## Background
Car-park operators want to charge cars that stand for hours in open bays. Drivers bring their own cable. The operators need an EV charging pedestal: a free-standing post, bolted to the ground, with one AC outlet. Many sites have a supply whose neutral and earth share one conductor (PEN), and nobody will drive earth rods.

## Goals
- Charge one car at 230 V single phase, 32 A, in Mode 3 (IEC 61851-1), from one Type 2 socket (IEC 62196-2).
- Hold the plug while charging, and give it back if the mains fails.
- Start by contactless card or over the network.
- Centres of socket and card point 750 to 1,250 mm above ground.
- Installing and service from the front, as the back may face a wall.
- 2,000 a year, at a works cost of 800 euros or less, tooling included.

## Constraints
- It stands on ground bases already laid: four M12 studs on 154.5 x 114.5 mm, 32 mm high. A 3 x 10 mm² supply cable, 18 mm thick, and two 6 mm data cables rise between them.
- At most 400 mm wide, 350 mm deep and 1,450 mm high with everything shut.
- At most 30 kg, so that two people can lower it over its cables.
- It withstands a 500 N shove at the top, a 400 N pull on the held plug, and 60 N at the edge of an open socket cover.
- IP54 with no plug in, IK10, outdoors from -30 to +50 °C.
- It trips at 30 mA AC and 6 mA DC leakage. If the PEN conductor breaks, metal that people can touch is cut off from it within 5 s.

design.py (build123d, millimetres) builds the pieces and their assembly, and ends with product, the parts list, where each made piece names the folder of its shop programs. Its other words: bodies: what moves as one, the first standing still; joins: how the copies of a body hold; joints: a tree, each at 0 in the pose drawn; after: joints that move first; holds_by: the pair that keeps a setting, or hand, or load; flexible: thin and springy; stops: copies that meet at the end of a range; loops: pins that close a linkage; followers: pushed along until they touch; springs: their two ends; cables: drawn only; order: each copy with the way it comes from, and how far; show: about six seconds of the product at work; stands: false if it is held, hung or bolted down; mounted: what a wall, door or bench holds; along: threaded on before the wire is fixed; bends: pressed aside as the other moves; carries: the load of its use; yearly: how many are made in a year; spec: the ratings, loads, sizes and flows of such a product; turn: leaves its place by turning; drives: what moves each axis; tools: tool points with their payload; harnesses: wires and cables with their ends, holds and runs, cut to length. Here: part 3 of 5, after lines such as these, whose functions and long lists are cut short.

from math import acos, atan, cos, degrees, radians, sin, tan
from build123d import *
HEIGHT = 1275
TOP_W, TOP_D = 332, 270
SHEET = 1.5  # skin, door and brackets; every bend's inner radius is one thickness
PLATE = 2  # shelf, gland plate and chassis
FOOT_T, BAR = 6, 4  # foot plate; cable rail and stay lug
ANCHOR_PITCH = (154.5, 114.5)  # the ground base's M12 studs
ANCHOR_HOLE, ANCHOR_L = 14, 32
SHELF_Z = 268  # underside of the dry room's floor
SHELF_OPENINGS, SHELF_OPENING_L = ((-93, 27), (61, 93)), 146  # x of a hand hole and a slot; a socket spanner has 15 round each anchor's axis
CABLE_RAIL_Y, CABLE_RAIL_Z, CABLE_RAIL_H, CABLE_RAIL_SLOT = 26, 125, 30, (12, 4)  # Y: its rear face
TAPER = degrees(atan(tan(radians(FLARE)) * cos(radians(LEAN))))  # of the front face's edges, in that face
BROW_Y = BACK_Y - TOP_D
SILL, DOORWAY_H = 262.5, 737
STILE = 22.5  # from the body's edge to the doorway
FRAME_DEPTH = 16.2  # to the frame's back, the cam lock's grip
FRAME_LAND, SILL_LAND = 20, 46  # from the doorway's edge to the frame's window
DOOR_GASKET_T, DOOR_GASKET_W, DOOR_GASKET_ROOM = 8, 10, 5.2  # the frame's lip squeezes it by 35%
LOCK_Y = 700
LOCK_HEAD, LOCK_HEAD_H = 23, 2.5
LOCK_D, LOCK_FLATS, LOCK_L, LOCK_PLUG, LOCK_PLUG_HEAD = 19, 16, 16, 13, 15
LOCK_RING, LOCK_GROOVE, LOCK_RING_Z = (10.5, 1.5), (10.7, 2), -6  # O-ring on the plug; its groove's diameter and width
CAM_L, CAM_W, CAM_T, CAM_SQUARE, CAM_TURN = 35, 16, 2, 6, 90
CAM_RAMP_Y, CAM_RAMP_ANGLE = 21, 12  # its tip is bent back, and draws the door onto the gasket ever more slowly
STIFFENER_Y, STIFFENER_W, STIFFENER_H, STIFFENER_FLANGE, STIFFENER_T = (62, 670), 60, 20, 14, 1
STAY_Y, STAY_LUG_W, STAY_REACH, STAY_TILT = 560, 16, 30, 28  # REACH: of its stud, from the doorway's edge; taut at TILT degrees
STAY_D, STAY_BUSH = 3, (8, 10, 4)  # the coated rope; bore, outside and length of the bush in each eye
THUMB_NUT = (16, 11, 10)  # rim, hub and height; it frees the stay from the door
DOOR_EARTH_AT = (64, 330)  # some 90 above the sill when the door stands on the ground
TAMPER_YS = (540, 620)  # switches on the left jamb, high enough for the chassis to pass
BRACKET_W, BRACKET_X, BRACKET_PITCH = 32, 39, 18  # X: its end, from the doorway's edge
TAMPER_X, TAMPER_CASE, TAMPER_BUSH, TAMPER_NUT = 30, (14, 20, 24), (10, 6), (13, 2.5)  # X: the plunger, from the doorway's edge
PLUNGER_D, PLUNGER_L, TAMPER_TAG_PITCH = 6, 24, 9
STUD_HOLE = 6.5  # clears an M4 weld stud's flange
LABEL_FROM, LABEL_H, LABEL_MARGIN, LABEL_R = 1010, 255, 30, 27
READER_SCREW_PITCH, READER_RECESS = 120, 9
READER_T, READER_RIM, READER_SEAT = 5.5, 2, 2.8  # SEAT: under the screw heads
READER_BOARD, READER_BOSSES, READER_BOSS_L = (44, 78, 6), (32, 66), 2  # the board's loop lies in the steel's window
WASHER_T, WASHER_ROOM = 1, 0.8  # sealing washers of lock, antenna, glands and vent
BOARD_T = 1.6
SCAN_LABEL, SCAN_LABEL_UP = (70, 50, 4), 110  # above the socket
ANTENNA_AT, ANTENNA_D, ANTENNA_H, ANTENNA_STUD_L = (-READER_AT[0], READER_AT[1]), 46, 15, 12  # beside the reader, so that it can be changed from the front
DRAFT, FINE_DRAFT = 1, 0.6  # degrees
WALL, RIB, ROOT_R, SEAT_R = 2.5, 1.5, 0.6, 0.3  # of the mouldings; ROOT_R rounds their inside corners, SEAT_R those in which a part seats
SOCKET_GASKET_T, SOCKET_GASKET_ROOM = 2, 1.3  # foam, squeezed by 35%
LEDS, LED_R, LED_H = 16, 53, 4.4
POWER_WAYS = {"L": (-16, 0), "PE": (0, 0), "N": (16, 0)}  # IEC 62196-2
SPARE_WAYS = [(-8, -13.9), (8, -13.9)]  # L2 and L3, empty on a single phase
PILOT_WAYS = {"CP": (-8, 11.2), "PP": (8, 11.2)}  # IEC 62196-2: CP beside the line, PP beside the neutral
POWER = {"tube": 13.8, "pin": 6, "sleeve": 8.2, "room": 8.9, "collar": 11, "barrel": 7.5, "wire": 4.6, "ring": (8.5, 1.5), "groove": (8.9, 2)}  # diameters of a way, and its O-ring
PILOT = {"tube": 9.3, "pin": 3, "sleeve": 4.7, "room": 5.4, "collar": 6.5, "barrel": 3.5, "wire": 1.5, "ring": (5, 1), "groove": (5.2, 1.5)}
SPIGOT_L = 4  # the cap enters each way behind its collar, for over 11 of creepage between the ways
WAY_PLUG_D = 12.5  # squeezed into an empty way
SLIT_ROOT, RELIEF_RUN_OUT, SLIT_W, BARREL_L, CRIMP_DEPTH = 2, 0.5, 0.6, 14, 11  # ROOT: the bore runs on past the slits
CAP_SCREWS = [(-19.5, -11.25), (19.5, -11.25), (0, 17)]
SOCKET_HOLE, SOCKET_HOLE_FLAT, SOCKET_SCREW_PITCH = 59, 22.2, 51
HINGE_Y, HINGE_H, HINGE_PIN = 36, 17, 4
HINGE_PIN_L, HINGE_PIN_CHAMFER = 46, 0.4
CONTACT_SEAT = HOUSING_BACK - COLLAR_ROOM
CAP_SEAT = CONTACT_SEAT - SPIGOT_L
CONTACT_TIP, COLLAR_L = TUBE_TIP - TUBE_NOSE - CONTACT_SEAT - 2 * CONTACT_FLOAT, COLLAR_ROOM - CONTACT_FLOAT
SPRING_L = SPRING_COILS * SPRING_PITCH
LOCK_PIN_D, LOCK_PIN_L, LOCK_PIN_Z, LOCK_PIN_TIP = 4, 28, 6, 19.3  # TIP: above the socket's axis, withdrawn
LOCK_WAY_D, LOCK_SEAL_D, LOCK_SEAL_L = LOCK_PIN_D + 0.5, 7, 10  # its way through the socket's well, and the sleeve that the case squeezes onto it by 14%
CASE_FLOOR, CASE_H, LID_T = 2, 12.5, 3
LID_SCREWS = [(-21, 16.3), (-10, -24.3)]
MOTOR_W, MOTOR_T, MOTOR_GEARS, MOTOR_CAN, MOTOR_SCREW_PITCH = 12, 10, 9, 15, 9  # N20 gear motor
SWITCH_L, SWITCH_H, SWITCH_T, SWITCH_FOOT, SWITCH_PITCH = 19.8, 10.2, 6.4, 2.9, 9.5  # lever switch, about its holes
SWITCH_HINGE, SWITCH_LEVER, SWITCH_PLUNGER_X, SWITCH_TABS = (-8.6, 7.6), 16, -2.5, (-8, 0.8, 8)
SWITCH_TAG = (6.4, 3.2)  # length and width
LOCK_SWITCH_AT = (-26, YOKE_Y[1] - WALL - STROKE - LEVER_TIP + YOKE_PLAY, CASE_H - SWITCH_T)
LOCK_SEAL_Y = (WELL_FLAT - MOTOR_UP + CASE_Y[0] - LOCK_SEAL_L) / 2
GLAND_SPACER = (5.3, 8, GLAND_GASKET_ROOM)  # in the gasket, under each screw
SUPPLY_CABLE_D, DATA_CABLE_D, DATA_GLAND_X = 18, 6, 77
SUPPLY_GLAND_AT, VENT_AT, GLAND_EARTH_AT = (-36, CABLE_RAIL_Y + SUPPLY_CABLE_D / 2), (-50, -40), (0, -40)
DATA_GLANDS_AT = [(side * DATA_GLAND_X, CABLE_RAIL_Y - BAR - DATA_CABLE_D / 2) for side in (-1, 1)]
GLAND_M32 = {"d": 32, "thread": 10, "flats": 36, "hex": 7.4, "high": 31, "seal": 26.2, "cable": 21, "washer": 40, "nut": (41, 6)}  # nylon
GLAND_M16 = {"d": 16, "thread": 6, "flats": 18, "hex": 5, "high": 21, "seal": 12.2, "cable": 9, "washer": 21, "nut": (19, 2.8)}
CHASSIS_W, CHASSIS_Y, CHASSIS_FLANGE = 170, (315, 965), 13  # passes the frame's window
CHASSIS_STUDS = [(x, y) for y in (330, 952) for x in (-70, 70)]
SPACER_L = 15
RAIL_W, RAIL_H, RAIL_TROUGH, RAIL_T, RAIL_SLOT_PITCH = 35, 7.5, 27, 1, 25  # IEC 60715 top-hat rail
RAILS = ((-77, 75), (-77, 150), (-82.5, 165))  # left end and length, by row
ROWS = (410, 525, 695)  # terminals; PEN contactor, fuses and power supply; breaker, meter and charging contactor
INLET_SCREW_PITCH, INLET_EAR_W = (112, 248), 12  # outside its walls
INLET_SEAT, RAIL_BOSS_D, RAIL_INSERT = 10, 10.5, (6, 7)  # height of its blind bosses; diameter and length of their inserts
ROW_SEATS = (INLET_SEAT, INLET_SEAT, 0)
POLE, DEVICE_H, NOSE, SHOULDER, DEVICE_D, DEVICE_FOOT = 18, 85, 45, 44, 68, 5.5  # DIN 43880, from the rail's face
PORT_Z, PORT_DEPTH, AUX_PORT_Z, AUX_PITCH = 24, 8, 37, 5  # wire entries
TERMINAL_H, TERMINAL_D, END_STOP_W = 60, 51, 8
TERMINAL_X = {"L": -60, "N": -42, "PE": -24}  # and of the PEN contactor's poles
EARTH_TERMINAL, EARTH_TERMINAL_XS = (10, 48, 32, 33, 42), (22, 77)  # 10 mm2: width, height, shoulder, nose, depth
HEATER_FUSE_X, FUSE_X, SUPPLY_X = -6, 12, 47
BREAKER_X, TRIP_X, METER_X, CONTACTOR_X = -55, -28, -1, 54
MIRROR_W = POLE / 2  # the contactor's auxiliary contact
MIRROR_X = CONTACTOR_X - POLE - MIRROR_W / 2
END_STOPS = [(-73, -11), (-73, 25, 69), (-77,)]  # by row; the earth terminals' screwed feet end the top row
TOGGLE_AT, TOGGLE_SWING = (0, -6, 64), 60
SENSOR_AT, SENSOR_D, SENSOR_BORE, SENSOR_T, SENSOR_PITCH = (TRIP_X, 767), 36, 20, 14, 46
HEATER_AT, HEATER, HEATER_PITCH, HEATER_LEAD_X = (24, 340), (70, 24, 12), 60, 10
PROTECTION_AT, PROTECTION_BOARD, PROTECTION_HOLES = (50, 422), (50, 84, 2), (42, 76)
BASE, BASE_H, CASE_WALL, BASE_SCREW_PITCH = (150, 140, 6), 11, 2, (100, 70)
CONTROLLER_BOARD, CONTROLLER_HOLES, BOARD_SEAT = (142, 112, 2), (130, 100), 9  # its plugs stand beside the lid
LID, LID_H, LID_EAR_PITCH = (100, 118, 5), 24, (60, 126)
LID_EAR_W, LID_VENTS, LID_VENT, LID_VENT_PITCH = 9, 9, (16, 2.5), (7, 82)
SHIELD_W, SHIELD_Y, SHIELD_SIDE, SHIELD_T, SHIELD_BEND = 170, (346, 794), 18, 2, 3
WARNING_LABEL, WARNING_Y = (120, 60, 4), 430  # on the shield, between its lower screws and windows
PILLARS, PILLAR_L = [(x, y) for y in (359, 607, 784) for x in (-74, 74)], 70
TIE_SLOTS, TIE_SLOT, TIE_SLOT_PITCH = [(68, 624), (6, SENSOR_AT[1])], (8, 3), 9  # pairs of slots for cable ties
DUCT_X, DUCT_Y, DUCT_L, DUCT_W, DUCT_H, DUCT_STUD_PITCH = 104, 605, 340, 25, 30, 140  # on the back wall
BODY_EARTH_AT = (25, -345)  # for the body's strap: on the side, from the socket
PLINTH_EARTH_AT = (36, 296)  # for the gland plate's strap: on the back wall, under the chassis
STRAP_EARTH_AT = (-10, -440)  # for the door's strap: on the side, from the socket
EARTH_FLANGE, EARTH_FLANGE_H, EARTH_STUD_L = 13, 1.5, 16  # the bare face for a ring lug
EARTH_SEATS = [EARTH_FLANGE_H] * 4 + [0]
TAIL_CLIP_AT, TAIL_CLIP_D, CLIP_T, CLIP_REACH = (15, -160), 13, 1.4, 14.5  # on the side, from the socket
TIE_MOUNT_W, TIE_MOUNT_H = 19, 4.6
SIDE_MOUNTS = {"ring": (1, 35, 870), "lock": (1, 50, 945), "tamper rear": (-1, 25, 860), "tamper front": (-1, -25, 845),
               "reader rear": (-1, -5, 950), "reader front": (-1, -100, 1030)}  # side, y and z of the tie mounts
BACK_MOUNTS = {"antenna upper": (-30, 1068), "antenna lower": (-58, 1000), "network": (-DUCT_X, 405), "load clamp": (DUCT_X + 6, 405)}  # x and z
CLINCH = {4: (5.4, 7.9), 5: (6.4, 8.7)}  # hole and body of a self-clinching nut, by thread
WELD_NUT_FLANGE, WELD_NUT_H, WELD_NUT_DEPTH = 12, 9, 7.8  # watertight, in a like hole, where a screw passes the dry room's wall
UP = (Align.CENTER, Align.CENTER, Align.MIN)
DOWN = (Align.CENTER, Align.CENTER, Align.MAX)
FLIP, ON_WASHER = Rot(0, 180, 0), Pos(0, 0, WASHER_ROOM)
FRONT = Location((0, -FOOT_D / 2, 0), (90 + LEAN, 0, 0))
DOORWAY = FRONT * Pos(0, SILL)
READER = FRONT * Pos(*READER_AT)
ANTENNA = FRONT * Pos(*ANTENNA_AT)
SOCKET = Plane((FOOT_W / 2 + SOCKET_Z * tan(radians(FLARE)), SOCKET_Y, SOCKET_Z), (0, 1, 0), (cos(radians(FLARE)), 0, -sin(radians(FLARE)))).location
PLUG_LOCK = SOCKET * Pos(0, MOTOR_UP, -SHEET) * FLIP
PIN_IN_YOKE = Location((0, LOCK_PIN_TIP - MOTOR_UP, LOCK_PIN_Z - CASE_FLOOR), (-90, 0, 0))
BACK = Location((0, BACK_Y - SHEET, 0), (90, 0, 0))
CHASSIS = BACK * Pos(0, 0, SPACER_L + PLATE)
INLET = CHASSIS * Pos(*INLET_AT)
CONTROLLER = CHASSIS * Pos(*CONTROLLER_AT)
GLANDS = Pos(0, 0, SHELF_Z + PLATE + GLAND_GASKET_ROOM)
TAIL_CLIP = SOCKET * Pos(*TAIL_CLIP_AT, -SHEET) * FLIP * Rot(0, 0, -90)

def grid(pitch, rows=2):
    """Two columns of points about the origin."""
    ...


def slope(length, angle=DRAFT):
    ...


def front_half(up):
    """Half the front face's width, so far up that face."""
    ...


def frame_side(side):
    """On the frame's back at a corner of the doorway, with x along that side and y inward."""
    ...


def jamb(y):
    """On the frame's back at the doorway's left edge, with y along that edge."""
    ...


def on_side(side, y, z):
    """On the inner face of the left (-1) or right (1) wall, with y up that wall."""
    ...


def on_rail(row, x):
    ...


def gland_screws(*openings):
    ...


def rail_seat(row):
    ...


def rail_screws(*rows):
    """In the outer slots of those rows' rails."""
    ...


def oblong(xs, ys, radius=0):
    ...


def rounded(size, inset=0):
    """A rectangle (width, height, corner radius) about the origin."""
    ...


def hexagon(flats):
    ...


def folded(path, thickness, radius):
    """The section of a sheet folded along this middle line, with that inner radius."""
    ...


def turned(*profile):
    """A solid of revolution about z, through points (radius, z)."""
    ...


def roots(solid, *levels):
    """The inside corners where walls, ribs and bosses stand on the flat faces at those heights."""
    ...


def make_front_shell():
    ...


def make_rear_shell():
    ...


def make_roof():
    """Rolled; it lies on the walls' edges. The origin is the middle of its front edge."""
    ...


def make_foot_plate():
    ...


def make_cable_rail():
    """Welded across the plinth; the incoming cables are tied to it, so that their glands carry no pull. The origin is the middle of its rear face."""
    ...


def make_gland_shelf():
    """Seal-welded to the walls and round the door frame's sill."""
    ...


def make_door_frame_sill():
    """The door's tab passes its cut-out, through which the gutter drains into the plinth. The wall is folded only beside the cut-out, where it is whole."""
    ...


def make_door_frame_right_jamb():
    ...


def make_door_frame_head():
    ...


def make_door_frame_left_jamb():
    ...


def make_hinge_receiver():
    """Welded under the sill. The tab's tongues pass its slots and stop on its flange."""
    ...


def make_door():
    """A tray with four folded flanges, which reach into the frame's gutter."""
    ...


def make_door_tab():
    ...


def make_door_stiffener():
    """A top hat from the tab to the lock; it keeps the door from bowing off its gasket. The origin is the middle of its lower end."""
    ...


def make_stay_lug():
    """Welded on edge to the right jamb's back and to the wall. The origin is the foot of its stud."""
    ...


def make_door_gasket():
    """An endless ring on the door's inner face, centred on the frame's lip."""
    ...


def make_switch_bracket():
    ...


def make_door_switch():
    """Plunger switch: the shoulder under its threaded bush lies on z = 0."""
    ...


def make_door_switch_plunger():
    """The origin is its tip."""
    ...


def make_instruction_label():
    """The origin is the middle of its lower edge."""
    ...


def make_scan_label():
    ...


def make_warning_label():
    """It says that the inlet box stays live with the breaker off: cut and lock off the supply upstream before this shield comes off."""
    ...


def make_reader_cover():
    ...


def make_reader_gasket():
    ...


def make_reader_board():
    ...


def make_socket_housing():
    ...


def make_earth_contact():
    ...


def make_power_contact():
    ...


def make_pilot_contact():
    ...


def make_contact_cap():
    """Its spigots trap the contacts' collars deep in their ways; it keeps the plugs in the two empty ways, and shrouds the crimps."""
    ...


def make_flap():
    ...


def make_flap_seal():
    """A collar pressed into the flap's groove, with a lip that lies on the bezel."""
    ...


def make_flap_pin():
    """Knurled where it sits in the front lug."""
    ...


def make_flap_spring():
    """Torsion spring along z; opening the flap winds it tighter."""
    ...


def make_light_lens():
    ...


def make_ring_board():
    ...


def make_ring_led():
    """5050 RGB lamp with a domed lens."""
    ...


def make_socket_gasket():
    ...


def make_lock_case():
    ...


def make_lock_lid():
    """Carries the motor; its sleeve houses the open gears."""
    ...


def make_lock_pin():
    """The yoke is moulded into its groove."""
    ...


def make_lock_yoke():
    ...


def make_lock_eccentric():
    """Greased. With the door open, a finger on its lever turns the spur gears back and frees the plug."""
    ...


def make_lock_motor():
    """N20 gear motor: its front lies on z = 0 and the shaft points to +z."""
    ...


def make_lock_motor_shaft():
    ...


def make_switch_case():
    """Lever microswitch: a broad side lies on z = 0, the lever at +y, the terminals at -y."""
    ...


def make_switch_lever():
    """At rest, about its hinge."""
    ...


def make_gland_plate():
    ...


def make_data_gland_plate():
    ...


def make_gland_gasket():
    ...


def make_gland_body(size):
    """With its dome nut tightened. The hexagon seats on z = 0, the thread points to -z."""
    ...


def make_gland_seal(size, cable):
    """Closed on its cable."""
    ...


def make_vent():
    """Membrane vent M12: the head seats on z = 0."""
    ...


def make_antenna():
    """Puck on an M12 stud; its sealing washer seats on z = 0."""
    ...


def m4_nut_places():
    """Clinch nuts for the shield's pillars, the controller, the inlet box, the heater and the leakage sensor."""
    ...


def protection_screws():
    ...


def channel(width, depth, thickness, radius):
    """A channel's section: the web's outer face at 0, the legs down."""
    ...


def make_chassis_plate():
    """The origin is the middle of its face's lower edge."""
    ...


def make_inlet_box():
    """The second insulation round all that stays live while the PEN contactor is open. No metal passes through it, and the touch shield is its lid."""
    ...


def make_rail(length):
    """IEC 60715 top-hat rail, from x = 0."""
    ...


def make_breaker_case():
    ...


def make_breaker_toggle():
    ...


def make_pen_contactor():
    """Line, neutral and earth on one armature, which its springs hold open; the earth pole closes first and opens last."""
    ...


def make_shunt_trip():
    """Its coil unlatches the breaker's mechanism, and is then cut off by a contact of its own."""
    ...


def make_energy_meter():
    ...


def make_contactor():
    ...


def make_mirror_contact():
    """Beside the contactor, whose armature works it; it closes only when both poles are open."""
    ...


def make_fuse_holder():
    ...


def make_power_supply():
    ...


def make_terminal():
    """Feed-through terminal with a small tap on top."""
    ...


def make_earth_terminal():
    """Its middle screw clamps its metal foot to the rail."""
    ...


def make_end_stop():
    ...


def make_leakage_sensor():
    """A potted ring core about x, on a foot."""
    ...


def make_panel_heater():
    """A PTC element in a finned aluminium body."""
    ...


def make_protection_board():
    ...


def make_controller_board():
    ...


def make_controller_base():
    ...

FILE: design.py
def make_controller_lid():
    with BuildPart() as lid:
        extrude(rounded(LID), LID_H, taper=2 * DRAFT)
        fillet(lid.edges().group_by(Axis.Z)[-1], 1.5 * CASE_WALL)
        with BuildSketch():
            with GridLocations(LID_EAR_PITCH[0], 0, 2, 1):
                SlotCenterToCenter(LID_EAR_PITCH[1], LID_EAR_W, rotation=90)
            with Locations(*grid(LID_EAR_PITCH)):
                Circle(3.4 / 2, mode=Mode.SUBTRACT)
        extrude(amount=CASE_WALL)
        fillet(roots(lid, CASE_WALL), ROOT_R)
        with BuildPart(mode=Mode.SUBTRACT) as room:
            extrude(rounded(LID, CASE_WALL), LID_H - CASE_WALL, taper=2 * DRAFT)
            fillet(room.edges().group_by(Axis.Z)[-1], CASE_WALL / 2)
        with BuildSketch(Plane.XY.offset(LID_H)):  # vents
            with GridLocations(*LID_VENT_PITCH, LID_VENTS, 2):
                SlotOverall(*LID_VENT, rotation=90)
        extrude(amount=-CASE_WALL, mode=Mode.SUBTRACT)
    return lid.part


def shield_windows():
    """(left, right, row) of the devices' fronts."""
    return [(TERMINAL_X["L"] - POLE / 2, FUSE_X + POLE / 2, 1), (SUPPLY_X - POLE, SUPPLY_X + POLE, 1), (BREAKER_X - POLE, METER_X + POLE, 2), (MIRROR_X - MIRROR_W / 2, CONTACTOR_X + POLE, 2)]


def make_touch_shield():
    """The origin is the middle of its face's lower edge."""
    bend, length = SHIELD_BEND + SHIELD_T, SHIELD_Y[1] - SHIELD_Y[0]
    with BuildPart() as shield:
        with BuildSketch(Plane.XZ.offset(-length)):  # its sides lap the inlet box; above that, the wires pass under them
            add(channel(SHIELD_W, SHIELD_SIDE, SHIELD_T, SHIELD_BEND))
        extrude(amount=length - bend - 1)
        with BuildSketch(Plane.YZ):  # lower end
            add(folded([(SHIELD_T / 2, -SHIELD_SIDE), (SHIELD_T / 2, -SHIELD_T / 2), (2 * bend, -SHIELD_T / 2)], SHIELD_T, SHIELD_BEND))
        extrude(amount=SHIELD_W / 2 - bend - 1, both=True)
        with BuildSketch(Plane((0, -SHIELD_Y[0], 0))):
            for left, right, row in shield_windows():  # DIN 43880 windows, 46 high
                with Locations(((left + right) / 2, ROWS[row])):
                    RectangleRounded(right - left + 2, NOSE + 1, 1)
            with Locations(*PILLARS):
                Circle(5.5 / 2)  # with room for the plastic to grow
        extrude(amount=-SHIELD_T, mode=Mode.SUBTRACT)
    return shield.part


def make_wiring_duct():
    with BuildPart() as duct:
        Box(DUCT_W, DUCT_L, DUCT_H, align=UP)
        with Locations((0, 0, 1.5)):
            Box(DUCT_W - 3, DUCT_L, DUCT_H, align=UP, mode=Mode.SUBTRACT)
        with Locations((0, 0, 7)), GridLocations(0, 20, 1, DUCT_L // 20):
            Box(DUCT_W, 8, DUCT_H, align=UP, mode=Mode.SUBTRACT)
        with BuildSketch():
            with GridLocations(0, DUCT_STUD_PITCH, 1, 3):
                SlotOverall(14, STUD_HOLE, rotation=90)
        extrude(amount=1.5, mode=Mode.SUBTRACT)
    return duct.part


def make_duct_cover():
    """Its inner face lies on z = 0."""
    with BuildPart() as cover:
        with Locations((0, 0, 1.2)):
            Box(DUCT_W + 2.4, DUCT_L, 5, align=DOWN)
        Box(DUCT_W, DUCT_L, 5, align=DOWN, mode=Mode.SUBTRACT)
    return cover.part


def make_tail_clip():
    """Nylon P-clip, drawn closed: the wires run along y, the stud is at +x."""
    r = TAIL_CLIP_D / 2 + CLIP_T
    with BuildPart() as clip:
        with BuildSketch(Plane.XZ):
            Rectangle(CLIP_REACH + 6, 2 * CLIP_T, align=Align.MIN)
            with Locations((0, r + 0.05)):
                Circle(r)
                Circle(TAIL_CLIP_D / 2, mode=Mode.SUBTRACT)
        extrude(amount=6, both=True)
        with Locations((CLIP_REACH, 0)):
            Hole(6 / 2)
    return clip.part


def make_tie_mount():
    """Self-adhesive; a cable tie passes under its bridge either way."""
    with BuildPart() as mount:
        extrude(rounded((TIE_MOUNT_W, TIE_MOUNT_W, 2)), 1.6)
        Box(9, 9, TIE_MOUNT_H, align=UP)
        with Locations(Location((0, 0, 1.6)), Location((0, 0, 1.6), (0, 0, 90))):
            Box(TIE_MOUNT_W, 4.2, 1.6, align=UP, mode=Mode.SUBTRACT)
    return mount.part


# ---- Cam lock: the door's face lies on z = 0, and the cam points to +y when locked.
def make_cam_lock_barrel():
    with BuildPart() as barrel:
        with Locations((0, 0, WASHER_ROOM)):
            Cylinder(LOCK_D / 2, LOCK_L + WASHER_ROOM, align=DOWN)
            Box(LOCK_FLATS, 2 * LOCK_D, 2 * LOCK_L, align=DOWN, mode=Mode.INTERSECT)
            Cylinder(LOCK_HEAD / 2, LOCK_HEAD_H - WASHER_ROOM, align=UP)
        fillet(barrel.edges().group_by(Axis.Z)[-1], 1.5)
        with Locations((0, 0, LOCK_HEAD_H)):
            CounterSinkHole(LOCK_PLUG / 2 + 0.05, LOCK_HEAD / 2 - 2.5, counter_sink_angle=120)
            Hole(LOCK_PLUG_HEAD / 2 + 0.05, LOCK_HEAD_H)
    return barrel.part


def make_cam_lock_plug():
    face = LOCK_HEAD_H - 0.5
    with BuildPart() as plug:
        add(turned((0, -FRAME_DEPTH), (LOCK_PLUG / 2, -FRAME_DEPTH), (LOCK_PLUG / 2, 0), (LOCK_PLUG_HEAD / 2, 0), (LOCK_PLUG_HEAD / 2, face - 0.5),
                   (5.2, face - 0.5), (5.2, -4), (4, -4), (4, face), (1, face), (0, face - 1)))  # ring keyway round a centre post
        with Locations((0, 0, LOCK_RING_Z - LOCK_GROOVE[1] / 2)):
            add(make_sleeve(LOCK_GROOVE[0], LOCK_D, LOCK_GROOVE[1]), mode=Mode.SUBTRACT)
        with Locations((0, 0, 0.2 - FRAME_DEPTH - CAM_T)):  # the square that drives the cam, tapped M4
            Box(CAM_SQUARE, CAM_SQUARE, CAM_T, align=UP)
            Cylinder(2, 10, align=UP, mode=Mode.SUBTRACT)
    return plug.part


def make_cam_lock_cam():
    with BuildPart() as cam:
        with BuildSketch(Plane.YZ):
            add(folded([(-CAM_W, -CAM_T / 2), (CAM_RAMP_Y, -CAM_T / 2), (CAM_RAMP_Y + CAM_W, -CAM_T / 2 - slope(CAM_W, CAM_RAMP_ANGLE))], CAM_T, CAM_T))
        extrude(amount=CAM_W, both=True)
        with BuildSketch():
            add(oblong((-CAM_W / 2, CAM_W / 2), (-CAM_W / 2, CAM_L), 3))
            Rectangle(CAM_SQUARE + 0.1, CAM_SQUARE + 0.1, mode=Mode.SUBTRACT)
        extrude(amount=CAM_W, both=True, mode=Mode.INTERSECT)
    return cam.part


# ---- Standard parts. A screw's origin is under its head; nuts, washers and studs stand on z = 0.
def make_sleeve(bore, outside, length):
    with BuildPart() as sleeve:
        Cylinder(outside / 2, length, align=UP)
        if bore:
            Hole(bore / 2)
    return sleeve.part


def make_pin(d, length):
    with BuildPart() as pin:
        Cylinder(d / 2, length, align=UP)
        chamfer(pin.edges().filter_by(GeomType.CIRCLE), min(d / 10, 0.6))
    return pin.part


def make_pan_screw(d, length, head, high, tapping=False):
    tip, point = (0.1 * d, 0.8 * d) if tapping else (0.38 * d, 0.12 * d)
    with BuildPart() as screw:
        add(turned((0, -length), (tip, -length), (d / 2, point - length), (d / 2, 0), (head / 2, 0), (head / 2, high), (0, high)))
        fillet(screw.edges().group_by(Axis.Z)[-1], 0.55 * high)
        with Locations(Location((0, 0, high)), Location((0, 0, high), (0, 0, 90))):
            Box(0.5 * head, 0.2 * d, 0.6 * high, align=DOWN, mode=Mode.SUBTRACT)
    return screw.part


def make_hex_screw(d, length, flats, high):
    with BuildPart() as screw:
        extrude(hexagon(flats), high)
        Cylinder(d / 2, length, align=DOWN)
        chamfer(screw.edges().group_by(Axis.Z)[0], 0.12 * d)
    return screw.part


def make_reader_screw():
    """ISO 7380 M4 x 8."""
    with BuildPart() as screw:
        with BuildSketch(Plane.XZ):
            with BuildLine():
                Polyline((1.6, 2.2), (0, 2.2), (0, -8), (1.55, -8), (2, -7.5), (2, 0), (3.8, 0), (3.8, 0.35))
                RadiusArc((3.8, 0.35), (1.6, 2.2), -4.5)
            make_face()
        revolve(axis=Axis.Z)
        extrude(Pos(0, 0, 0.9) * hexagon(2.5), 2, mode=Mode.SUBTRACT)
    return screw.part


def make_nut(d, flats, high, flange=0, collar=0):
    with BuildPart() as nut:
        extrude(hexagon(flats), high)
        add(turned((0, 0), (0.6 * flats, 0), (0.6 * flats, high - 0.06 * flats), (0.48 * flats, high), (0, high)), mode=Mode.INTERSECT)
        if flange:
            add(turned((0, 0), (flange / 2, 0), (flange / 2, 0.2 * d), (0.48 * flats, 0.36 * d), (0, 0.36 * d)))
        if collar:
            Cone(0.47 * flats, 0.42 * flats, collar, align=UP)
        Hole(d / 2)
    return nut.part


def make_thumb_nut(d):
    rim, hub, high = THUMB_NUT
    with BuildPart() as nut:
        add(turned((d / 2, 0), (hub / 2, 0), (hub / 2, high / 2), (rim / 2, high / 2), (rim / 2, high), (d / 2, high)))
        with PolarLocations(rim / 2, 12):
            Hole(1)
    return nut.part


def make_clinch_nut(d):
    with BuildPart() as nut:
        add(turned((d / 2, -0.9), (CLINCH[d][0] / 2, -0.9), (CLINCH[d][0] / 2, 0), (CLINCH[d][1] / 2, 0), (CLINCH[d][1] / 2, 2), (d / 2, 2)))
    return nut.part


def make_insert(d, outside, length):
    with BuildPart() as insert:
        Cylinder(outside / 2, length, align=DOWN)
        Hole(d / 2)
    return insert.part


def make_weld_nut(d):
    """Closed at its end; a ring projection under the flange is welded all round."""
    body, flange = CLINCH[d][0] / 2, WELD_NUT_FLANGE / 2
    with BuildPart() as nut:
        add(turned((d / 2, -0.9), (body - 0.1, -0.9), (body - 0.1, 0), (flange, 0), (flange, 1), (body, 1), (body, WELD_NUT_H), (0, WELD_NUT_H), (0, WELD_NUT_DEPTH), (d / 2, WELD_NUT_DEPTH)))
        chamfer(nut.edges().group_by(Axis.Z)[-1], 0.6)
    return nut.part


def make_o_ring(bore, cord):
    with BuildPart() as ring:
        Torus((bore + cord) / 2, cord / 2)
    return ring.part


def make_weld_stud(d, length):
    """ISO 13918 type PT."""
    r = d / 2
    with BuildPart() as stud:
        add(turned((0, 0), (r + 0.75, 0), (r + 0.75, 0.75), (r + 0.5, 1), (r - 0.3, 1), (r - 0.3, 2), (r, 2), (r, length - 0.5), (r - 0.5, length), (0, length)))
    return stud.part


def make_earth_stud():
    with BuildPart() as stud:
        add(make_weld_stud(6, EARTH_STUD_L))
        Cylinder(EARTH_FLANGE / 2, EARTH_FLANGE_H, align=UP)
    return stud.part


def make_shield_pillar():
    with BuildPart() as pillar:
        extrude(hexagon(7), PILLAR_L)
        Cylinder(2, 8, align=DOWN)
        with Locations((0, 0, PILLAR_L)):
            Hole(2, 10)
    return pillar.part


# ---- Places of what moves or is wired.
CAM_LOCK = DOORWAY * Pos(0, LOCK_Y)

FLAP_SPRING = SOCKET * Plane((SPRING_L / 2, HINGE_Y, HINGE_H), (0, 0, -1), (-1, 0, 0)).location
MOTOR = PLUG_LOCK * Pos(0, 0, CASE_H + LID_T) * FLIP
TOGGLE = on_rail(2, BREAKER_X) * Pos(*TOGGLE_AT)
LOCK_SWITCH = PLUG_LOCK * Pos(*LOCK_SWITCH_AT)
DOOR_SWITCHES = [jamb(y) * Pos(TAMPER_X, 0, -SHEET) for y in TAMPER_YS]
BRACKET_STUDS = [jamb(y) * Pos(FRAME_LAND / 2, side * BRACKET_PITCH / 2) * FLIP for y in TAMPER_YS for side in (-1, 1)]
DUCT_STUDS = [BACK * Pos(x, DUCT_Y + y) for x, y in grid((2 * DUCT_X, DUCT_STUD_PITCH), 3)]
STAY_STUDS = [DOORWAY * Pos(front_half(SILL + STAY_Y) - STILE, STAY_Y, -FRAME_DEPTH) * Rot(0, 0, -TAPER) * Location((-STAY_REACH, 0, -STAY_LUG_W / 2), (-90, 0, 0)),
              DOORWAY * Location((STIFFENER_W / 2, STAY_Y, -SHEET - STIFFENER_H / 2), (0, 90, 0))]
CLIP_STUD = TAIL_CLIP * Pos(CLIP_REACH, 0)
TIE_MOUNTS = {**{name: on_side(*at) for name, at in SIDE_MOUNTS.items()}, **{name: BACK * Pos(*at) for name, at in BACK_MOUNTS.items()}}
ANCHORS = [Pos(*at, FOOT_T) for at in grid(ANCHOR_PITCH)]
GLAND_SCREWS = [GLANDS * Pos(*at, PLATE) for at in gland_screws(*SHELF_OPENINGS)]
EARTH_STUDS = [BACK * Pos(*PLINTH_EARTH_AT), DOORWAY * Pos(*DOOR_EARTH_AT, -SHEET) * FLIP, *[SOCKET * Pos(*at, -SHEET) * FLIP for at in (STRAP_EARTH_AT, BODY_EARTH_AT)],
               GLANDS * Pos(*GLAND_EARTH_AT, PLATE)]
SUPPLY_GLAND = GLANDS * Pos(*SUPPLY_GLAND_AT, PLATE)  # the dome nuts stand in the dry room, where a spanner reaches them
DATA_GLANDS = [GLANDS * Pos(*at, PLATE) for at in DATA_GLANDS_AT]

if __name__ == "__main__":
    m4_screw, socket_screw, m5_screw = make_pan_screw(4, 8, 8, 3.1), make_pan_screw(4, 12, 7.6, 3.3, True), make_pan_screw(5, 8, 9.5, 3.7)
    motor_screw = make_pan_screw(1.6, 3, 3.2, 1.3)
    tapping_screw, small_tapping_screw, short_tapping_screw = make_pan_screw(2.9, 9.5, 5.5, 2.4, True), make_pan_screw(2.2, 9.5, 4.2, 1.8, True), make_pan_screw(2.2, 6.5, 4.2, 1.8, True)
    board_screw, reader_screw, m4_weld_nut, m5_weld_nut = make_pan_screw(2.9, 8, 5.5, 2.4, True), make_reader_screw(), make_weld_nut(4), make_weld_nut(5)
    m4_clinch, m5_clinch, m4_nut, m6_nut = make_clinch_nut(4), make_clinch_nut(5), make_nut(4, 7, 4.6, flange=10), make_nut(6, 10, 6, flange=14.2)
    m4_stud, chassis_stud, earth_stud, spacer = make_weld_stud(4, 10), make_weld_stud(6, 25), make_earth_stud(), make_sleeve(8, 14, SPACER_L)
    anchor_stud, anchor_washer, anchor_nut = make_pin(12, ANCHOR_L), make_sleeve(13, 24, 2.5), make_nut(12, 18, 10.8, collar=14.4)
    power_contact, pilot_contact, led = make_power_contact(), make_pilot_contact(), make_ring_led()
    power_ring, pilot_ring, way_plug = make_o_ring(*POWER["ring"]), make_o_ring(*PILOT["ring"]), make_pin(WAY_PLUG_D, COLLAR_L + SPIGOT_L)
    door_switch, plunger, door_switch_nut, bracket = make_door_switch(), make_door_switch_plunger(), make_nut(TAMPER_BUSH[0], *TAMPER_NUT), make_switch_bracket()
    data_gland, data_seal, data_nut = make_gland_body(GLAND_M16), make_gland_seal(GLAND_M16, DATA_CABLE_D), make_nut(16, *GLAND_M16["nut"])
    terminal, earth_terminal, end_stop, fuse_holder = make_terminal(), make_earth_terminal(), make_end_stop(), make_fuse_holder()
    duct, duct_cover, pillar, rail_insert = make_wiring_duct(), make_duct_cover(), make_shield_pillar(), make_insert(5, *RAIL_INSERT)
    stay_stud, stay_bush, stay_eye = make_weld_stud(6, 12), make_sleeve(*STAY_BUSH), make_o_ring(STAY_BUSH[1] + 0.2, STAY_D)
    gland_screw, gland_spacer = make_hex_screw(5, 12, 8, 3.5), make_sleeve(*GLAND_SPACER)
    tie_mount, data_washer = make_tie_mount(), make_sleeve(GLAND_M16["d"], GLAND_M16["washer"], WASHER_T)

    assembly = Compound(children=[
        Location() * make_front_shell(),  # Front shell-1
        Location() * make_rear_shell(),  # Rear shell-1
        Pos(0, BROW_Y, HEIGHT) * make_roof(),  # Roof-1
        Location() * make_foot_plate(),  # Foot plate-1
        Location((0, CABLE_RAIL_Y, CABLE_RAIL_Z), (90, 0, 0)) * make_cable_rail(),  # Cable rail-1
        Pos(0, 0, SHELF_Z) * make_gland_shelf(),  # Gland shelf-1
        DOORWAY * frame_side("sill").location * make_door_frame_sill(),  # Door frame sill-1
        DOORWAY * frame_side("right jamb").location * make_door_frame_right_jamb(),  # Door frame right jamb-1
        DOORWAY * frame_side("head").location * make_door_frame_head(),  # Door frame head-1
        DOORWAY * frame_side("left jamb").location * make_door_frame_left_jamb(),  # Door frame left jamb-1
        DOORWAY * make_hinge_receiver(),  # Hinge receiver-1
        STAY_STUDS[0] * make_stay_lug(),  # Stay lug-1
        *[BACK * Pos(*at) * chassis_stud for at in CHASSIS_STUDS],  # Chassis stud
        *[place * m4_stud for place in BRACKET_STUDS],  # Bracket stud
        *[place * m4_stud for place in DUCT_STUDS],  # Duct stud
        CLIP_STUD * m4_stud,  # Clip stud-1
        *[place * earth_stud for place in EARTH_STUDS[:4]],  # Earth stud
        *[Pos(*at) * anchor_stud for at in grid(ANCHOR_PITCH)],  # Anchor stud
        *[place * anchor_washer for place in ANCHORS],  # Anchor washer
        *[place * Pos(0, 0, 2.5) * anchor_nut for place in ANCHORS],  # Anchor nut
        FRONT * Pos(0, LABEL_FROM) * make_instruction_label(),  # Instruction label-1
        SOCKET * Pos(0, SCAN_LABEL_UP) * make_scan_label(),  # Scan label-1
        ANTENNA * make_antenna(),  # Antenna-1
        ANTENNA * make_sleeve(12, ANTENNA_D - 1, WASHER_T),  # Antenna seal-1
        ANTENNA * Pos(0, 0, -SHEET) * FLIP * make_nut(12, 17, 4),  # Antenna nut-1

        DOORWAY * make_door(),  # Door-1
        DOORWAY * make_door_tab(),  # Door tab-1
        DOORWAY * Pos(0, STIFFENER_Y[0], -SHEET) * make_door_stiffener(),  # Door stiffener-1
        *[place * stay_stud for place in STAY_STUDS],  # Stay stud
        *[place * stay_bush for place in STAY_STUDS],  # Stay bush
        *[place * Pos(0, 0, STAY_BUSH[2] / 2) * stay_eye for place in STAY_STUDS],  # Stay eye
        STAY_STUDS[0] * Pos(0, 0, STAY_BUSH[2]) * m6_nut,  # Stay nut-1
        STAY_STUDS[1] * Pos(0, 0, STAY_BUSH[2]) * make_thumb_nut(6),  # Stay thumb nut-1
        DOORWAY * Pos(0, 0, -SHEET - DOOR_GASKET_T) * make_door_gasket(),  # Door gasket-1
        CAM_LOCK * make_cam_lock_barrel(),  # Cam lock barrel-1
        CAM_LOCK * make_sleeve(LOCK_D, LOCK_HEAD, WASHER_T),  # Cam lock seal-1
        CAM_LOCK * make_cam_lock_plug(),  # Cam lock plug-1
        CAM_LOCK * Pos(0, 0, LOCK_RING_Z) * make_o_ring(*LOCK_RING),  # Cam lock O-ring-1
        CAM_LOCK * Pos(0, 0, -FRAME_DEPTH) * make_cam_lock_cam(),  # Cam lock cam-1
        CAM_LOCK * Pos(0, 0, -SHEET) * FLIP * make_nut(LOCK_D, 22, 3),  # Cam lock nut-1
        CAM_LOCK * Pos(0, 0, -FRAME_DEPTH - CAM_T) * FLIP * m4_screw,  # Cam screw-1
        *[jamb(y) * bracket for y in TAMPER_YS],  # Switch bracket
        *[place * Pos(0, 0, SHEET) * m4_nut for place in BRACKET_STUDS],  # Bracket nut
        *[place * door_switch for place in DOOR_SWITCHES],  # Door switch
        *[place * Pos(0, 0, FRAME_DEPTH) * plunger for place in DOOR_SWITCHES],  # Door switch plunger
        *[place * Pos(0, 0, SHEET) * door_switch_nut for place in DOOR_SWITCHES],  # Door switch nut

        READER * make_reader_cover(),  # Reader cover-1
        READER * make_reader_gasket(),  # Reader gasket-1
        READER * Pos(0, 0, -READER_BOSS_L) * FLIP * make_reader_board(),  # Reader board-1
        *[READER * Pos(*at, -READER_BOSS_L - BOARD_T) * FLIP * short_tapping_screw for at in grid(READER_BOSSES)],  # Reader board screw
        *[READER * Pos(0, side * READER_SCREW_PITCH / 2, READER_SEAT) * reader_screw for side in (-1, 1)],  # Reader screw
        *[READER * Pos(0, side * READER_SCREW_PITCH / 2, -SHEET) * FLIP * m4_weld_nut for side in (-1, 1)],  # Reader weld nut

        SOCKET * make_socket_gasket(),  # Socket gasket-1
        SOCKET * Pos(0, 0, SOCKET_GASKET_T) * make_ring_board(),  # Ring board-1
        *[SOCKET * Rot(0, 0, k * 360 / LEDS) * Pos(LED_R, 0, SOCKET_GASKET_T + BOARD_T) * led for k in range(LEDS)],  # Ring LED
        SOCKET * make_light_lens(),  # Light lens-1
        SOCKET * make_socket_housing(),  # Socket housing-1
        *[SOCKET * Pos(x, y, -SHEET - CASE_FLOOR * (y > 0)) * FLIP * socket_screw for x, y in grid((SOCKET_SCREW_PITCH, SOCKET_SCREW_PITCH))],  # Socket screw
        SOCKET * Pos(*POWER_WAYS["PE"], CONTACT_SEAT) * make_earth_contact(),  # Earth contact-1
        *[SOCKET * Pos(*POWER_WAYS[net], CONTACT_SEAT) * power_contact for net in "LN"],  # Power contact
        *[SOCKET * Pos(*at, CONTACT_SEAT) * pilot_contact for at in PILOT_WAYS.values()],  # Pilot contact
        *[SOCKET * Pos(*at, CONTACT_SEAT + COLLAR_L / 2) * power_ring for at in POWER_WAYS.values()],  # Power contact O-ring
        *[SOCKET * Pos(*at, CONTACT_SEAT + COLLAR_L / 2) * pilot_ring for at in PILOT_WAYS.values()],  # Pilot contact O-ring
        *[SOCKET * Pos(*at, CAP_SEAT) * way_plug for at in SPARE_WAYS],  # Way plug
        SOCKET * Pos(0, 0, CAP_SEAT) * make_contact_cap(),  # Contact cap-1
        *[SOCKET * Pos(*at, CAP_SEAT - WALL) * FLIP * tapping_screw for at in CAP_SCREWS],  # Contact cap screw
        SOCKET * make_flap(),  # Flap-1
        SOCKET * make_flap_seal(),  # Flap seal-1
        SOCKET * Location((-HINGE_PIN_L / 2, HINGE_Y, HINGE_H), (0, 90, 0)) * make_flap_pin(),  # Flap pin-1
        FLAP_SPRING * make_flap_spring(),  # Flap spring-1

        PLUG_LOCK * make_lock_case(),  # Lock case-1
        PLUG_LOCK * Pos(0, 0, CASE_FLOOR) * make_lock_yoke(),  # Lock yoke-1
        PLUG_LOCK * Pos(0, 0, CASE_FLOOR) * PIN_IN_YOKE * make_lock_pin(),  # Lock pin-1
        PLUG_LOCK * Location((0, LOCK_SEAL_Y, LOCK_PIN_Z), (-90, 0, 0)) * make_sleeve(LOCK_PIN_D, LOCK_SEAL_D, LOCK_SEAL_L),  # Lock pin seal-1
        PLUG_LOCK * Pos(0, 0, CASE_FLOOR + 0.5) * make_lock_eccentric(),  # Lock eccentric-1
        LOCK_SWITCH * make_switch_case(),  # Microswitch-1
        LOCK_SWITCH * Pos(*SWITCH_HINGE, SWITCH_T / 2) * make_switch_lever(),  # Microswitch lever-1
        PLUG_LOCK * Pos(0, 0, CASE_H) * make_lock_lid(),  # Lock lid-1
        MOTOR * make_lock_motor(),  # Lock motor-1
        MOTOR * make_lock_motor_shaft(),  # Lock motor shaft-1
        *[MOTOR * Pos(side * MOTOR_SCREW_PITCH / 2, 0, LID_T / 2) * motor_screw for side in (-1, 1)],  # Motor screw
        *[PLUG_LOCK * Pos(*at, CASE_H + LID_T) * small_tapping_screw for at in LID_SCREWS],  # Lock lid screw

        Pos(0, 0, SHELF_Z + PLATE) * make_gland_gasket(),  # Gland gasket-1
        GLANDS * make_gland_plate(),  # Gland plate-1
        GLANDS * make_data_gland_plate(),  # Data gland plate-1
        *[Pos(*at, SHELF_Z) * FLIP * m5_weld_nut for at in gland_screws(*SHELF_OPENINGS)],  # Shelf weld nut
        *[Pos(*at, SHELF_Z + PLATE) * gland_spacer for at in gland_screws(*SHELF_OPENINGS)],  # Gland plate spacer
        *[place * gland_screw for place in GLAND_SCREWS],  # Gland plate screw
        SUPPLY_GLAND * make_sleeve(GLAND_M32["d"], GLAND_M32["washer"], WASHER_T),  # Supply gland washer-1
        SUPPLY_GLAND * ON_WASHER * make_gland_body(GLAND_M32),  # Supply gland-1
        SUPPLY_GLAND * ON_WASHER * Pos(0, 0, GLAND_M32["high"] / 2) * make_gland_seal(GLAND_M32, SUPPLY_CABLE_D),  # Supply gland seal-1
        SUPPLY_GLAND * FLIP * Pos(0, 0, PLATE) * make_nut(32, *GLAND_M32["nut"]),  # Supply gland locknut-1
        *[place * data_washer for place in DATA_GLANDS],  # Data gland washer
        *[place * ON_WASHER * data_gland for place in DATA_GLANDS],  # Data gland
        *[place * ON_WASHER * Pos(0, 0, GLAND_M16["high"] / 2) * data_seal for place in DATA_GLANDS],  # Data gland seal
        *[place * FLIP * Pos(0, 0, PLATE) * data_nut for place in DATA_GLANDS],  # Data gland locknut
        GLANDS * Pos(*VENT_AT) * FLIP * make_sleeve(12, 17, WASHER_T),  # Breather vent washer-1
        GLANDS * Pos(*VENT_AT) * FLIP * ON_WASHER * make_vent(),  # Breather vent-1
        GLANDS * Pos(*VENT_AT, PLATE) * make_nut(12, 17, 4),  # Breather vent nut-1
        GLANDS * Pos(*GLAND_EARTH_AT) * make_pin(6, EARTH_STUD_L),  # Gland plate earth stud-1
        *[place * Pos(0, 0, lift) * m6_nut for place, lift in zip(EARTH_STUDS, EARTH_SEATS)],  # Earth nut

        *[BACK * Pos(*at) * spacer for at in CHASSIS_STUDS],  # Chassis spacer
        CHASSIS * Pos(0, CHASSIS_Y[0]) * make_chassis_plate(),  # Chassis plate-1
        *[CHASSIS * Pos(*at) * m6_nut for at in CHASSIS_STUDS],  # Chassis nut
        *[CHASSIS * Pos(*at, -PLATE) * FLIP * m4_clinch for at in m4_nut_places()],  # Chassis clinch nut
        *[CHASSIS * Pos(*at, -PLATE) * FLIP * m5_clinch for at in rail_screws(2)],  # Rail clinch nut
        INLET * make_inlet_box(),  # Inlet box-1
        *[INLET * Pos(*at, WALL) * m4_screw for at in grid(INLET_SCREW_PITCH)],  # Inlet box screw
        *[CHASSIS * Pos(*at, INLET_SEAT) * rail_insert for at in rail_screws(0, 1)],  # Rail insert
        rail_seat(0) * make_rail(RAILS[0][1]),  # Terminal DIN rail-1
        rail_seat(1) * make_rail(RAILS[1][1]),  # DIN rail-1
        rail_seat(2) * make_rail(RAILS[2][1]),  # Top DIN rail-1
        *[CHASSIS * Pos(*at, seat + RAIL_T) * m5_screw for row, seat in enumerate(ROW_SEATS) for at in rail_screws(row)],  # Rail screw
        *[on_rail(row, x) * end_stop for row, xs in enumerate(END_STOPS) for x in xs],  # End stop
        on_rail(0, TERMINAL_X["L"]) * terminal,  # Line terminal-1
        on_rail(0, TERMINAL_X["N"]) * terminal,  # Neutral terminal-1
        on_rail(0, TERMINAL_X["PE"]) * terminal,  # Supply earth terminal-1
        *[on_rail(2, x) * earth_terminal for x in EARTH_TERMINAL_XS],  # Earth terminal
        on_rail(1, TERMINAL_X["N"]) * make_pen_contactor(),  # PEN contactor-1
        on_rail(2, BREAKER_X) * make_breaker_case(),  # Breaker-1
        TOGGLE * Rot(-TOGGLE_SWING / 2, 0, 0) * make_breaker_toggle(),  # Breaker toggle-1
        on_rail(2, TRIP_X) * make_shunt_trip(),  # Shunt trip-1
        *[on_rail(1, x) * fuse_holder for x in (FUSE_X, HEATER_FUSE_X)],  # Fuse holder
        on_rail(1, SUPPLY_X) * make_power_supply(),  # Power supply-1
        on_rail(2, METER_X) * make_energy_meter(),  # Energy meter-1
        on_rail(2, CONTACTOR_X) * make_contactor(),  # Contactor-1
        on_rail(2, MIRROR_X) * make_mirror_contact(),  # Mirror contact-1
        CHASSIS * Pos(*SENSOR_AT) * make_leakage_sensor(),  # Leakage sensor-1
        *[CHASSIS * Pos(*SENSOR_AT, CASE_WALL) * Pos(0, side * SENSOR_PITCH / 2) * m4_screw for side in (-1, 1)],  # Sensor screw
        CHASSIS * Pos(*HEATER_AT) * make_panel_heater(),  # Panel heater-1
        *[CHASSIS * Pos(*HEATER_AT, CASE_WALL) * Pos(side * HEATER_PITCH / 2, 0) * m4_screw for side in (-1, 1)],  # Heater screw
        CHASSIS * Pos(*PROTECTION_AT, INLET_SEAT) * make_protection_board(),  # Protection board-1
        *[CHASSIS * Pos(*at, INLET_SEAT + BOARD_T) * board_screw for at in protection_screws()],  # Protection board screw
        CONTROLLER * make_controller_base(),  # Controller base-1
        *[CONTROLLER * Pos(*at, CASE_WALL) * m4_screw for at in grid(BASE_SCREW_PITCH)],  # Controller base screw
        CONTROLLER * Pos(0, 0, BOARD_SEAT) * make_controller_board(),  # Controller board-1
        *[CONTROLLER * Pos(*at, BOARD_SEAT + BOARD_T) * board_screw for at in grid(CONTROLLER_HOLES)],  # Controller board screw
        CONTROLLER * Pos(0, 0, BASE_H) * make_controller_lid(),  # Controller lid-1
        *[CONTROLLER * Pos(*at, BASE_H + CASE_WALL) * tapping_screw for at in grid(LID_EAR_PITCH)],  # Controller lid screw
        *[CHASSIS * Pos(*at) * pillar for at in PILLARS],  # Shield pillar
        CHASSIS * Pos(0, SHIELD_Y[0], PILLAR_L + SHIELD_T) * make_touch_shield(),  # Touch shield-1
        CHASSIS * Pos(0, WARNING_Y, PILLAR_L + SHIELD_T) * make_warning_label(),  # Warning label-1
        *[CHASSIS * Pos(*at, PILLAR_L + SHIELD_T) * m4_screw for at in PILLARS],  # Shield screw
        *[BACK * Pos(side * DUCT_X, DUCT_Y) * duct for side in (-1, 1)],  # Wiring duct
        *[BACK * Pos(side * DUCT_X, DUCT_Y, DUCT_H) * duct_cover for side in (-1, 1)],  # Duct cover
        *[place * Pos(0, 0, 1.5) * m4_nut for place in DUCT_STUDS],  # Duct nut
        TAIL_CLIP * make_tail_clip(),  # Cable clip-1
        CLIP_STUD * Pos(0, 0, 2 * CLIP_T) * m4_nut,  # Clip nut-1
        *[place * tie_mount for place in TIE_MOUNTS.values()],  # Tie mount
    ])


def point(place, x=0, y=0, z=0):
    return [round(v, 3) for v in (place * Pos(x, y, z)).position]


def heading(place, x=0, y=0, z=0):
    return [round(v, 6) for v in (place * Pos(x, y, z)).position - place.position]


def copies(piece, last, first=1):
    return [f"{piece}-{k}" for k in range(first, last + 1)]


def made(folder, material, finish, **more):
    return {"folder": folder, "material": material, "finish": finish, **more}


def bought(name, material, finish, grams, *threads):
    return {"bought": name, "material": material, "finish": finish, "grams": grams, **({"threads": list(threads)} if threads else {})}


def thread(male, d, pitch, start, end, x=0):
    return {"male": male, "d": d, "pitch": pitch, "from": [x, 0, start], "to": [x, 0, end]}


def weld_stud(d, pitch, length, grams):
    return bought(f"weld stud M{d} x {length}, ISO 13918 PT, steel 4.8, copper plated", "mild steel S235", "copper plated steel", grams, thread(True, d, pitch, 2, length))


def flange_nut(d, pitch, high, grams):
    return bought(f"serrated flange nut M{d}, class 8, zinc plated, DIN 6923", "steel, class 8", "zinc steel", grams, thread(False, d, pitch, 0, high))


def weld_nut(d, pitch, grams):
    return bought(f"watertight blind weld nut M{d} with ring projection, flange {WELD_NUT_FLANGE}, plain steel", "mild steel S235", "steel", grams, thread(False, d, pitch, -0.9, WELD_NUT_DEPTH))


def spacer_sleeve(bore, outside, length, grams):
    return bought(f"round spacer {length} long, bore {bore}, outside {outside}, zinc plated steel", "steel", "zinc steel", grams)


def unit_seal(unit, grams):
    return bought(unit, "rubber EPDM", "black rubber", grams)


def put(what, way, travel):
    return {"put": [what] if isinstance(what, str) else what, "from": way, "travel": travel}


def by_doorway(names, places, lift):
    """One step for each: in through the doorway to the middle of the room, across to its seat, and the last stretch along the seat's axis."""
    return [{"put": [name], "path": [heading(place, z=lift), [round(a - b, 3) for a, b in zip(MID_ROOM, point(place, z=lift))], [0, -TOP_D, 0]]} for name, place in zip(names, places)]


def over_sill(group, xs):
    """A gland plate goes in level, between the sill's lip and the chassis."""
    return {"put": [group], "path": [[0, 0, 5], [0, -9, 0], [0, 0, 30], [-sum(xs) / 2, 0, 0], [0, 0, 4], [0, -20, 0], [0, 0, 8], [0, -300, 0]]}


def to_anchors(piece):
    """Over the sill, under the chassis, and straight down through the shelf."""
    return [{"put": [name], "path": [[0, 0, SILL + 10], [0, -ANCHOR_PITCH[1] / 2 - y, 0], [-x, 0, SILL_LAND], [0, -TOP_D, 0]]} for name, (x, y) in zip(copies(piece, 4), grid(ANCHOR_PITCH))]


def device_height(copy):
    return EARTH_TERMINAL[1] if copy.startswith("Earth") else TERMINAL_H if "terminal" in copy else DEVICE_H


def port(copy, row, x, side):
    """A wire's end in a rail device's upper (1) or lower (-1) entry."""
    return {"on": copy, "by": "ferrule", "at": point(on_rail(row, x), 0, side * (device_height(copy) / 2 - PORT_DEPTH), PORT_Z), "out": [0, 0, side]}


def pole_pair(copy, row, x, side):
    """Two wires in the entries of a two-pole device, from the left."""
    return {**port(copy, row, x, side), "row": RIGHT, "pitch": POLE}


def aux_port(copy, row, x, z=AUX_PORT_Z, side=1):
    """The small entries on top of a rail device, or under it (-1), from the left."""
    return {"on": copy, "by": "ferrule", "at": point(on_rail(row, x), 0, side * (device_height(copy) - PORT_DEPTH) / 2, z), "out": [0, 0, side], "row": RIGHT, "pitch": AUX_PITCH}


def plug(board_name, ref, **more):
    return {"board": f"{board_name} board-1", "ref": ref, **more}


def jack(kind, at, size, **more):
    """A plug in an upright jack of the controller board."""
    return {"on": "Controller board-1", "by": kind, "at": point(CONTROLLER, *at, BOARD_SEAT + BOARD_T + size[2]), "out": AHEAD, **more}

def contact_end(copy, at):
    """The wire is threaded through the loose contact cap; then its contact, still loose too, is crimped on in the bench press."""
    return {"on": "Socket housing-1", "drawn": copy, "by": "crimp contact 1", "at": point(SOCKET, *at, CONTACT_SEAT - BARREL_L), "out": SIDE_IN, "fitted_in_place": True, "after": CONTACTS_LOOSE}


def lock_switch_tags():
    """The common and the normally open tag."""
    common, make = SWITCH_TABS[:2]
    edge = point(LOCK_SWITCH, (common + make) / 2, 1.2 - SWITCH_FOOT - SWITCH_TAG[0], (SWITCH_T + SWITCH_TAG[1]) / 2)
    return {"on": "Microswitch-1", "by": "solder", "at": edge, "out": SIDE_IN, "row": AHEAD, "pitch": make - common}


def door_switch_tags(k):
    place = DOOR_SWITCHES[k - 1]
    return {"on": f"Door switch-{k}", "by": "solder", "at": point(place, z=-TAMPER_CASE[2] - SWITCH_TAG[0]), "out": FRONT_IN, "row": heading(place, y=1), "pitch": TAMPER_TAG_PITCH}


def mount_tie(name, along, bundle):
    return {"tie": f"Tie mount-{list(TIE_MOUNTS).index(name) + 1}", "at": point(TIE_MOUNTS[name], z=TIE_MOUNT_H + bundle / 2), "along": heading(TIE_MOUNTS[name], *along), "after": CHASSIS_IN}


def chassis_tie(k, bundle):
    return {"tie": "Chassis plate-1", "at": over(*TIE_SLOTS[k], bundle / 2), "along": RIGHT}


def street_end(at):
    """A site cable's open end in the foot, under its gland."""
    return {"by": "open", "at": [*at, FOOT_T], "out": ABOVE}


def plinth_holds(at, size, seal):
    """A site cable's tie on the cable rail, and the grip of its gland."""
    grip = point(GLANDS, *at, PLATE + WASHER_ROOM + 2 * size["high"] / 3)
    return {"rail": {"tie": "Cable rail-1", "at": [*at, CABLE_RAIL_Z], "along": ABOVE}, "gland": {"by": seal, "at": grip, "along": ABOVE, "after": PLINTH_SHUT}}


def data_cable(name, k, end, way, **cable):
    """A site cable through a data gland and a duct to the controller; its plug goes on after threading."""
    at = DATA_GLANDS_AT[k - 1]
    return {"name": f"{name.capitalize()} cable", "after": ANCHORED, "ends": {"street": street_end(at), "controller": {**end, "fitted_in_place": True, "after": PLINTH_SHUT}},
            "holds": {**plinth_holds(at, GLAND_M16, f"Data gland seal-{k}"), "tie": {**mount_tie(name, UPRIGHT, DATA_CABLE_D), "after": PLINTH_SHUT}},
            "runs": [["street", 119, "rail", 164, "gland", 150, "tie"], {"via": ["tie", *way, "controller"], "in": f"Wiring duct-{k}"}],
            "cables": [{"d": DATA_CABLE_D, "from": "street", "to": "controller", **cable}]}


def over(x, y, z):
    return point(CHASSIS, x, y, z)


def pin_to_pin(size, *cores):
    """Wires (net, colour, amps) between like pins of the ends a and b."""
    return [[net, f"a.{pin}", f"b.{pin}", f"{size} {colour}", amps] for pin, (net, colour, amps) in enumerate(cores, 1)]
